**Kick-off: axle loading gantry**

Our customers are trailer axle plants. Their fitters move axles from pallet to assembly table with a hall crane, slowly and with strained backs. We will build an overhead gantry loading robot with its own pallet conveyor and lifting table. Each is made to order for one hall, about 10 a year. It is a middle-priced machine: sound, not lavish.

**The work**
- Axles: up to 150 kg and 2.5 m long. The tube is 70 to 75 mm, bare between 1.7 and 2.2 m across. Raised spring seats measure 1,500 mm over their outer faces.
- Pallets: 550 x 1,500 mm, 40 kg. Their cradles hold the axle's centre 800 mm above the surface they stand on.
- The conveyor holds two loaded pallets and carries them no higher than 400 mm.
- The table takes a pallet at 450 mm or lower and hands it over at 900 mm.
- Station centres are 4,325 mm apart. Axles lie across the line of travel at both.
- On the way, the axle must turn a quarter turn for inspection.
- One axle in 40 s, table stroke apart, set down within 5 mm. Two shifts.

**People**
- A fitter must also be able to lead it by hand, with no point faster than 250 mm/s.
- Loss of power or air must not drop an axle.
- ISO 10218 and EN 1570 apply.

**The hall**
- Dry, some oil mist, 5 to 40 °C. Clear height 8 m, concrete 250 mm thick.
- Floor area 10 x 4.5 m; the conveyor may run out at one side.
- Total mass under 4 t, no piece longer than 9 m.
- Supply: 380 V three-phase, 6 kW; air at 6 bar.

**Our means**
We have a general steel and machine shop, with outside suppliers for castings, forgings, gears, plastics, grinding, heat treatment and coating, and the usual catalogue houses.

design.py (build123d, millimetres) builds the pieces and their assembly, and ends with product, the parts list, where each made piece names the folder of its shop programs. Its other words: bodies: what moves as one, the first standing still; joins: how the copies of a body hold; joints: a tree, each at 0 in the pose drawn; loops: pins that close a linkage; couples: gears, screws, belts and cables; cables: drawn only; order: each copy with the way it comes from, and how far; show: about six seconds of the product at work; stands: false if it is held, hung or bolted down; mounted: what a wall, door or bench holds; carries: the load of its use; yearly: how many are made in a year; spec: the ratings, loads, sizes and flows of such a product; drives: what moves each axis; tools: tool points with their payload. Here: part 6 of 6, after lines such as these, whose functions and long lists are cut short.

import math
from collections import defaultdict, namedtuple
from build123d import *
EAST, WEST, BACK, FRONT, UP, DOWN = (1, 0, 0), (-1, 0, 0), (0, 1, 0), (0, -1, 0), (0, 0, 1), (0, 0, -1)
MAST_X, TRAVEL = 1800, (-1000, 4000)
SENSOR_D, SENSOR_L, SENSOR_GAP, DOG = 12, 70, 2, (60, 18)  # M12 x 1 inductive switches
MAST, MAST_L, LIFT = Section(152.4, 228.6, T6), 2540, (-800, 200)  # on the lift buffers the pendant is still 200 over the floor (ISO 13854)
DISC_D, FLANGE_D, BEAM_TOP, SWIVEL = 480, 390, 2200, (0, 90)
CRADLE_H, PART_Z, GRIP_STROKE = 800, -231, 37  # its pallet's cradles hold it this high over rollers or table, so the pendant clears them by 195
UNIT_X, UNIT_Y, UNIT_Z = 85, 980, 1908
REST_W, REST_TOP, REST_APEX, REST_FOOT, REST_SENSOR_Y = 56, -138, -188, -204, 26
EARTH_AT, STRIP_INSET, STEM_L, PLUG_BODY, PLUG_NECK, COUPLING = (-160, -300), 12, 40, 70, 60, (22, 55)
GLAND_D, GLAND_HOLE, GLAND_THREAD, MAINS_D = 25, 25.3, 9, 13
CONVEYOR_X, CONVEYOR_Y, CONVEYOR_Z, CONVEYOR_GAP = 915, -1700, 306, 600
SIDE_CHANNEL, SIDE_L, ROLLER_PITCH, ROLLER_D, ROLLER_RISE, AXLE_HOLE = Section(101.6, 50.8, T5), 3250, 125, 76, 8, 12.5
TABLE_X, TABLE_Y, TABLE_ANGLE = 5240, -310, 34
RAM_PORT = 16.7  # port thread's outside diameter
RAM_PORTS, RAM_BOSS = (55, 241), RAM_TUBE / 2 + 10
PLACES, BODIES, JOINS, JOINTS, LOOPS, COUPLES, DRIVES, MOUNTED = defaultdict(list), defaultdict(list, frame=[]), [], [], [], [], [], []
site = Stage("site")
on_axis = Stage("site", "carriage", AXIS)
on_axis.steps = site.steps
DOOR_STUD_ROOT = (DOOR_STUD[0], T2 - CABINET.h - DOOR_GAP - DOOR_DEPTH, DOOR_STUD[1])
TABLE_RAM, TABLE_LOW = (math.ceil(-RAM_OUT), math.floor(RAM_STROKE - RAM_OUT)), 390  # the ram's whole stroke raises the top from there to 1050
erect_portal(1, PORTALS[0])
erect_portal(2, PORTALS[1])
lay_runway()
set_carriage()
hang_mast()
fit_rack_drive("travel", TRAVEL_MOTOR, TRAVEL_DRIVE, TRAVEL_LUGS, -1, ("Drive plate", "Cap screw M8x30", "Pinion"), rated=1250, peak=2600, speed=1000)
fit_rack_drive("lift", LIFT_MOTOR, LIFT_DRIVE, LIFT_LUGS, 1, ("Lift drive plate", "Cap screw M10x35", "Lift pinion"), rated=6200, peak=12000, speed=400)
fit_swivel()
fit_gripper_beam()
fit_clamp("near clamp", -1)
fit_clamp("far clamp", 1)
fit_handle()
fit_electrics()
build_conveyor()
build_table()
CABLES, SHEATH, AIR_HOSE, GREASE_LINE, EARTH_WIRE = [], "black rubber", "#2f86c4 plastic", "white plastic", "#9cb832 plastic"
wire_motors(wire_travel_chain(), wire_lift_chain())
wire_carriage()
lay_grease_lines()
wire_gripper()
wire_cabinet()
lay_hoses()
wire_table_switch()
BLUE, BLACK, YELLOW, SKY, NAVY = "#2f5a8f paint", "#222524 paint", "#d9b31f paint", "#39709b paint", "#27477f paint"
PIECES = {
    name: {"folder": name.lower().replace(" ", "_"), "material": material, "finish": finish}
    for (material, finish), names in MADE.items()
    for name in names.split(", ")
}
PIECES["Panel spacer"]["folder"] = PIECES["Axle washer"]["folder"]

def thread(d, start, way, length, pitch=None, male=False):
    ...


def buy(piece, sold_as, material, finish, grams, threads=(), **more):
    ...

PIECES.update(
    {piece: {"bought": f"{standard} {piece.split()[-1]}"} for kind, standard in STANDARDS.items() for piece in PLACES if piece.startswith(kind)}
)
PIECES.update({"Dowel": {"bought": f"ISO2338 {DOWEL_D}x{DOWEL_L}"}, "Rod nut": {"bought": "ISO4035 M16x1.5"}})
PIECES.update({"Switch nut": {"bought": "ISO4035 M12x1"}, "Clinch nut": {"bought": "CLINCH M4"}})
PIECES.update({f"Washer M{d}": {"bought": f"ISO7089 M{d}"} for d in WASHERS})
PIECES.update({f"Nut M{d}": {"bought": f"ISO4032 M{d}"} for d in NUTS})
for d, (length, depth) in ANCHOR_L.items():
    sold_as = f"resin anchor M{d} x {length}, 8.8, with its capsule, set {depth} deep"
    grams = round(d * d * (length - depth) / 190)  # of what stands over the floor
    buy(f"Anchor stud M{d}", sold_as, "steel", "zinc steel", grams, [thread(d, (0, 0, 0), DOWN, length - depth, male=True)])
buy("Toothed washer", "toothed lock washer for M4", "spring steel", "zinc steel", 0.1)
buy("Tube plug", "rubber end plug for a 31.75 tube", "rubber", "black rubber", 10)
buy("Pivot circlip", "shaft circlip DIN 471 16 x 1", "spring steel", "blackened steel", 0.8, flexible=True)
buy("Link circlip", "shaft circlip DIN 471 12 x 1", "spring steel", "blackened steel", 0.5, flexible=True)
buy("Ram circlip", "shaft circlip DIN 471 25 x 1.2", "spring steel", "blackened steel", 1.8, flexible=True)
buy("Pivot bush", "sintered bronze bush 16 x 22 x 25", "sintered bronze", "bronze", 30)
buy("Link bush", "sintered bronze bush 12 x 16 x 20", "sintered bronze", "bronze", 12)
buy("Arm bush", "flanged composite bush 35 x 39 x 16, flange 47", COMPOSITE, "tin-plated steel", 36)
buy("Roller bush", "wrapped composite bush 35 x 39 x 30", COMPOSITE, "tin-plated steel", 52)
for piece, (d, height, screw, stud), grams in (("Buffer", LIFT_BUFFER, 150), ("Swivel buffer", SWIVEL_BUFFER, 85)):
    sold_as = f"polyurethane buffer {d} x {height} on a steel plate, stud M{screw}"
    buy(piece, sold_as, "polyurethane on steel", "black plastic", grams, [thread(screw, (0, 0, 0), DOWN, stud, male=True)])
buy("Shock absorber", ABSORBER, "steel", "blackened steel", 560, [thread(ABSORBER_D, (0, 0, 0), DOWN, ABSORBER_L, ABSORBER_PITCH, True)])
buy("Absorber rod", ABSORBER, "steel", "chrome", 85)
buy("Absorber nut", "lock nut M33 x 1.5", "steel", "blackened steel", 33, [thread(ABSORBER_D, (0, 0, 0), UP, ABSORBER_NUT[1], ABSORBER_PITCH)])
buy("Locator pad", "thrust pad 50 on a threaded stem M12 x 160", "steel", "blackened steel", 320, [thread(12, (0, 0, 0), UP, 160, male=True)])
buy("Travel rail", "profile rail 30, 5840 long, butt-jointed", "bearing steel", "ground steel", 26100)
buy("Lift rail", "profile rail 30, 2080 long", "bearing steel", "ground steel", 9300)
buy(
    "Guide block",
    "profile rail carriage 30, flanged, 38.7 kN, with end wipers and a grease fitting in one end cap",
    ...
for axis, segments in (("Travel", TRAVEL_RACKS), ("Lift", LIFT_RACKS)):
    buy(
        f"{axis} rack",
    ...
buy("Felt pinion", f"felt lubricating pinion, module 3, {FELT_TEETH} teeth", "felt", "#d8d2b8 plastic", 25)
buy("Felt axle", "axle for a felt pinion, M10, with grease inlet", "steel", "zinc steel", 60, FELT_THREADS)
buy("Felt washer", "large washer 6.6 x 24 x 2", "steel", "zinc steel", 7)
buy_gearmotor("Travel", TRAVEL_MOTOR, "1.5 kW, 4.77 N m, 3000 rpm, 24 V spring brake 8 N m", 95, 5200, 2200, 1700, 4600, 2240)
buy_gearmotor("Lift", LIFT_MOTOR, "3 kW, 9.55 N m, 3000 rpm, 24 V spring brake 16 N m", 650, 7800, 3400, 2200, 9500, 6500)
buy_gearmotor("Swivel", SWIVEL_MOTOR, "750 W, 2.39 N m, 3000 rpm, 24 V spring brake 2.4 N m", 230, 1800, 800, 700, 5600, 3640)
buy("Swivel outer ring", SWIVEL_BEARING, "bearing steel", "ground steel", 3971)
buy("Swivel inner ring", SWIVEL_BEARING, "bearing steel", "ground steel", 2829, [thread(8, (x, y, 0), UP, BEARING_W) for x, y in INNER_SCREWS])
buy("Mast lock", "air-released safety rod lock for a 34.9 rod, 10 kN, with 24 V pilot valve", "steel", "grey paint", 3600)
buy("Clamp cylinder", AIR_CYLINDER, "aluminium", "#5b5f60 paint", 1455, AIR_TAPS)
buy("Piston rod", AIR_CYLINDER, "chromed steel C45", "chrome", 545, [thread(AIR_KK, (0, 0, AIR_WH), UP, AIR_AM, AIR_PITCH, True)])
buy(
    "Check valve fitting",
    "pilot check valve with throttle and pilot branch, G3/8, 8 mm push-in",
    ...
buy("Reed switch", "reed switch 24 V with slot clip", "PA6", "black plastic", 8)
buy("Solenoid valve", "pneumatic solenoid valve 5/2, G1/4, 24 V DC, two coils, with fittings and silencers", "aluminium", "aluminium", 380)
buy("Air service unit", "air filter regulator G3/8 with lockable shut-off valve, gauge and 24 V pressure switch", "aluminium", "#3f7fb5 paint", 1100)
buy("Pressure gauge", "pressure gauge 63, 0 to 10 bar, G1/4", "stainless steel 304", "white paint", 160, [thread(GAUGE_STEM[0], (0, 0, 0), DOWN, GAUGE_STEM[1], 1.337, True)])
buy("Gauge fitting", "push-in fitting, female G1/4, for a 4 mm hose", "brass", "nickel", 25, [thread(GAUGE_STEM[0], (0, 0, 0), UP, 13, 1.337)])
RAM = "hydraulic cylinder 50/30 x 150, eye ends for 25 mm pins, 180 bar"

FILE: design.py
buy("Ram barrel", RAM, "steel", "dark grey paint", 3497, [thread(RAM_PORT, (x, 0, RAM_BOSS), DOWN, 12, 1.337) for x in RAM_PORTS])
ELBOW_THREAD = [thread(RAM_PORT, (0, 0, 0), DOWN, 10, 1.337, True)]
buy("Burst valve", "hydraulic banjo elbow G3/8 with hose burst valve", "steel", "zinc steel", 110, ELBOW_THREAD)
buy("Ram elbow", "hydraulic banjo elbow G3/8", "steel", "zinc steel", 100, ELBOW_THREAD)
buy("Ram rod", RAM, "steel, hard chromed", "chrome", 2437)
buy(
    "Power pack",
    "hydraulic power pack 400 V 0.55 kW, with relief valve at 150 bar, check valve and 24 V lowering valve",
    "steel",
    "dark grey paint",
    19000,
)
buy(
    "Proximity switch",
    "inductive proximity switch M12 x 70, 24 V, range 4 mm",
    "brass",
    "nickel",
    35,
    [thread(SENSOR_D, (0, 0, 0), DOWN, SENSOR_L, 1, True)],
)
buy("Chain end", "end bracket with strain relief comb for a 48 mm energy chain", "PA6-GF30", "black plastic", 35)
buy("Junction box", "junction box with fieldbus input and output module, terminals for the safety cable and air tee, 24 V", "steel", "#a9b8a4 paint", 3200)
buy("Gripper terminal", "fieldbus input and output box with terminals for the safety cable and air distributor, 24 V", "PA6", "black plastic", 350)
buy("Grease distributor", "progressive grease distributor, 1 inlet, 5 outlets", "steel", "zinc steel", 500)
buy("Lubricator", "automatic lubricator 24 V, 70 bar, 2 outlets, with a 400 cm3 grease cartridge", "PA6", "grey plastic", 1500)
buy("Button box", "three-position enabling switch in a box, 24 V, two channels (IEC 60947-5-8)", "PA6", "black plastic", 90)
buy("Control box", "control station 24 V, four buttons and emergency stop, 2 NC", "aluminium", "grey paint", 700)
buy("Pendant", "pendant station 24 V, six buttons", "PP", "#d8c21c plastic", 600)
buy("Servo amplifier", "servo amplifier 400 V, 8 A, 24 A peak, with safe torque off, safe stop, safe speed, safe position and safe brake output", "aluminium", "dark grey plastic", 2700)
buy("Contactor", "contactor 400 V 25 A, coil 24 V", "PA6 V0", "grey plastic", 450)
buy("Breaker", "circuit breaker 3 x 16 A with phase monitor", "PA6 V0", "white plastic", 380)
buy("Fuse holder", "fuse holder with two fuses 10 x 38, 400 V 4 A", "PA6 V0", "white plastic", 130)
buy("Motor starter", "motor starter 400 V 2.4 A with fuses, overload trip and a 24 V valve output", "PA6 V0", "grey plastic", 400)
buy("Braking resistor", "braking resistor 100 ohm 500 W in a housing, with thermal cut-out", "aluminium", "aluminium", 1100)
buy("Power supply", "power supply 400 V to 24 V 10 A", "aluminium", "aluminium", 1000)
buy("Safety controller", "safety controller 24 V, PL e, 20 inputs, 4 outputs and a safety fieldbus", "PA6 V0", "yellow plastic", 520)
buy("Controller", "programmable controller 24 V with fieldbus master", "PC-ABS V0", "grey plastic", 600)
ENCLOSURE = "steel wall enclosure 600 x 800 x 250, IP54, with hinged door, gasket and two key locks"
buy("Cabinet case", ENCLOSURE, "steel DC01", NAVY, 18000)
buy("Cabinet door", ENCLOSURE, "steel DC01", NAVY, 8000, [thread(4, DOOR_STUD_ROOT, BACK, 8, male=True)])
buy("Door gasket", ENCLOSURE, "foam", "black rubber", 60)
buy("Hinge pin", "hinge pin 6 x 60 of the enclosure", "steel", "zinc steel", 14)
buy("Outlet filter", "louvred outlet filter 150 x 150, IP54, for a 125 opening", "ABS", "grey plastic", 140)
buy("Cabinet fan", "fan 24 V 5 W, 120 x 25, with finger guard and filter mat", "PBT-GF30", "black plastic", 190)
buy("Mains plug", "industrial mains plug IEC 60309, 400 V 16 A, 3P + N + earth", "PA6", "red plastic", 260)
buy("Mains gland", "cable gland M25 x 1.5 for a 13 mm cord", "PA6", "grey plastic", 20, [thread(GLAND_D, (0, 0, 0), DOWN, GLAND_THREAD, 1.5, True)])
buy("Gland nut", "gland lock nut M25 x 1.5", "PA6", "grey plastic", 3, [thread(GLAND_D, (0, 0, 0), UP, 6, 1.5)])
buy("Mains terminal", "terminal block, 5 poles, 400 V 32 A, with earth pole", "PA6 V0", "grey plastic", 120)
buy("Air coupling", "quick air coupling for a 12 mm hose", "brass", "brass", 90)
buy("Earth terminal", "ring terminal M4, 4 mm2", "copper", "tin", 2)
STEM = [thread(22, (0, 0, 0), DOWN, STEM_L, 1.5, True)]
buy("Main switch", "rotary isolator switch 400 V 32 A", "PA6 V0", "red plastic", 180, STEM)
buy("Stop button", "emergency stop button 22 mm, 40 mm head, 2 NC", "PA6", "red plastic", 60, STEM)
buy("Mode switch", "keyed mode selector switch 24 V for a 22 mm hole, two channels", "PA6", "black plastic", 70, STEM)
buy("Guard socket", "panel socket 22 mm, 8 poles, 24 V, with cap", "PA6", "black plastic", 40, STEM)
buy("Touch panel", "touch panel 5.7 inch 24 V for a 22 mm hole", "PC-ABS", "dark grey plastic", 450, STEM)
buy("Panel nut", "panel nut M22 x 1.5", "PA6", "grey plastic", 3, [thread(22, (0, 0, 0), UP, 6, 1.5)])
STACK_LIGHT = "LED stack light 24 V, three tiers"
buy("Lamp base", STACK_LIGHT, "PA6", "black plastic", 200, STEM)
buy("Green lamp", STACK_LIGHT, "PC", "#0f6b4a plastic", 80)
buy("Amber lamp", STACK_LIGHT, "PC", "#d98a1c plastic", 80)
buy("Red lamp", STACK_LIGHT, "PC", "#b01c14 plastic", 80)
buy("Lamp cap", STACK_LIGHT, "PC", "black plastic", 20)
TRUNKING = "steel cable trunking 75 x 50, three lengths and two radiused flat bends, with rubber edge grommets"
buy("Trunking", TRUNKING, "galvanised steel DX51D", "#6f8496 paint", 4300)
buy("Trunking lid", "clip-on lids for cable trunking 75 and its bends", "PVC", "#6f8496 plastic", 370)
buy("Duct grommet", TRUNKING, "rubber", "black rubber", 7)
buy("Mast grommet", "rubber grommet for a 32 hole in a 6 wall", "rubber", "black rubber", 6)
buy("Head grommet", "rubber grommet for a 70 hole in a 16 wall", "rubber", "black rubber", 23)
buy("Hand hole plug", "rubber blanking grommet for a 50 hole in a 6 wall", "rubber", "black rubber", 12)
buy("Cabinet grommet", "split multi-cable grommet IP54 for a 70 hole in a 2 wall", "rubber", "black rubber", 45)
ROLLER = "conveyor roller 76 x 600 on ball bearings, sprung 12 mm axle"
buy("Conveyor roller", ROLLER, "steel", "#e6e8ea paint", 2040)
buy("Roller spindle", ROLLER, "steel", "zinc steel", 560)
buy("Anchored foot", "levelling foot 60, M12, with a lug for a floor anchor", "steel", "zinc steel", 360, [thread(12, (0, 0, 26), UP, 59, male=True)])
buy("Levelling foot", "levelling foot 60, M12", "steel", "zinc steel", 260, [thread(12, (0, 0, 26), UP, 59, male=True)])

CLAMPS_SHUT, CLAMPS_OPEN = ({"near clamp": stroke, "far clamp": stroke} for stroke in (GRIP_STROKE, 0))
OVER_CONVEYOR, OVER_TABLE = (x - MAST_X - UNIT_X for x in (CONVEYOR_X, TABLE_X))
PICK, PLACE = (top + CRADLE_H - UNIT_Z - PART_Z for top in (CONVEYOR_Z + ROLLER_RISE + ROLLER_D / 2, TABLE_LOW))

product = {
    "name": "Overhead gantry loading robot",
    "yearly": 10,
    "pieces": PIECES,
    "bodies": dict(BODIES),
    "joins": JOINS,  # the welds are MAG fillets, stitched along strips and sheet; beams and channels meet in butt welds
    # Every screw and nut on carriage, mast, gripper and table goes in with medium thread locker, which is no piece
    # Beyond each end of travel and lift comes an overtravel switch, then shock absorbers (660 J against 450) or buffers; the swivel has two buffered stops.
    # The pinions mesh over 2.7 m up, out of reach. The key switch chooses between two modes (ISO 10218)
    #   Guided: the axes move only while an enabling switch on the handle is held in its middle position; letting go or squeezing stops them.
    #           The amplifiers safely limit every point of the handle to 250 mm/s, which is 9.5 degrees a second at the swivel.
    #   Automatic: full speed, only while the site's fence or scanner closes both channels of the guard socket.
    # Safe position holds in both: the beam swivels only between travel 250 and 3355, which keeps the handle 500 from the ties, the pendant stays
    # 120 over conveyor and table, and the last 300 of travel are run at 250 mm/s.
    # Over the table the mast comes down only while the table's switch reports the top down, and the top rises only once the mast is up.
    "joints": JOINTS,
    "loops": LOOPS,
    "couples": COUPLES,
    "drives": DRIVES,
    "tools": [{"on": "Gripper beam-1", "at": [MAST_X + UNIT_X, 0, UNIT_Z + REST_FOOT], "payload_kg": 150}],
    # Rails: 380 V 3~, 12 A (8 kVA) from the mains through main switch, 16 A breaker and two contactors in series to the three amplifiers (8 A, 24 A peak each).
    #        24 V, 10 A from the power supply (4 A fuses before it) to controller, safety controller, touch panel, stack light, fan, brakes, valves and switches. Air at 6 bar from the service unit.
    # Travel motor (3.5 A, limited to 7.4), its brake and encoder: amplifier 1, by a 4 x 1.5 + 2 x 0.75 cable and an encoder cable through the travel chain.
    # Lift motor (7 A, 21 peak), its brake and encoder: amplifier 2, the same way; it lowers into the braking resistor.
    # Swivel motor (1.8 A, limited to 0.96), its brake and encoder: amplifier 3, through both chains.
    # Two-core jumpers join the three amplifiers' DC links, so that travel and swivel brake into the same resistor.
    # Four overtravel and two home switches, and the lubricator (0.4 A): inputs and an output of the junction box, which the control cable joins to the controller.
    # Two clamp valves, four reed switches, two part switches, and the buttons of control box and pendant: the gripper terminal, by the control cable in the lift chain.
    # The handle's stop button and its three enabling switches: two channels each, by the 12-core safety cable through both chains to the safety controller.
    # The cabinet's stop button, mode switch and guard socket: two channels each into the safety controller, whose safety fieldbus reaches the amplifiers.
    # The mast lock's valve (0.1 A): an output of the safety controller, by two cores of the safety cable and the junction box's terminals.
    # On a stop the safety controller has the axes braked, takes the torque off, and drops both contactors, the brakes and the mast lock.
    # Pressure switch: a controller input. Table power pack (1.5 A) and its lowering valve: the motor starter behind the contactors, by a cable along the runway and down the far right post.
    # The table's switch: a controller input, by its lead to the pack's terminal box, three cores of that cable and the motor starter's terminals.
    "cables": CABLES,
    "order": site.steps,
    "show": [
        {"move": {"travel": OVER_CONVEYOR}, "seconds": 1.2},
        {"move": {"lift": PICK}, "seconds": 1.5},
        {"move": CLAMPS_SHUT, "seconds": 0.6},
        {"move": {"lift": LIFT[1], "table": -20}, "seconds": 2},
        {"move": {"travel": 1000, "table": -40}, "seconds": 2.1},
        {"move": {"swivel": SWIVEL[1], "table": -60}, "seconds": 2.1},
        {"move": {"travel": 2000, "swivel": 0, "table": -80}, "seconds": 2.1},
        {"move": {"travel": OVER_TABLE, "table": TABLE_RAM[0]}, "seconds": 2},
        {"move": {"lift": PLACE}, "seconds": 1.9},
        {"move": CLAMPS_OPEN, "seconds": 0.6},
        {"move": {"lift": 0}, "seconds": 1.4},
    ],
    "carries": [{"on": [f"Jaw-{k}" for k in (1, 2, 3, 4)], "newtons": 1500}, {"on": ["Table top-1"], "newtons": 1500}],
    "stands": False,
    "mounted": MOUNTED,  # the resin anchors, and what they hold down on the floor
    "spec": {"grams": 2910000, "volts": 380, "watts": 6000},
}
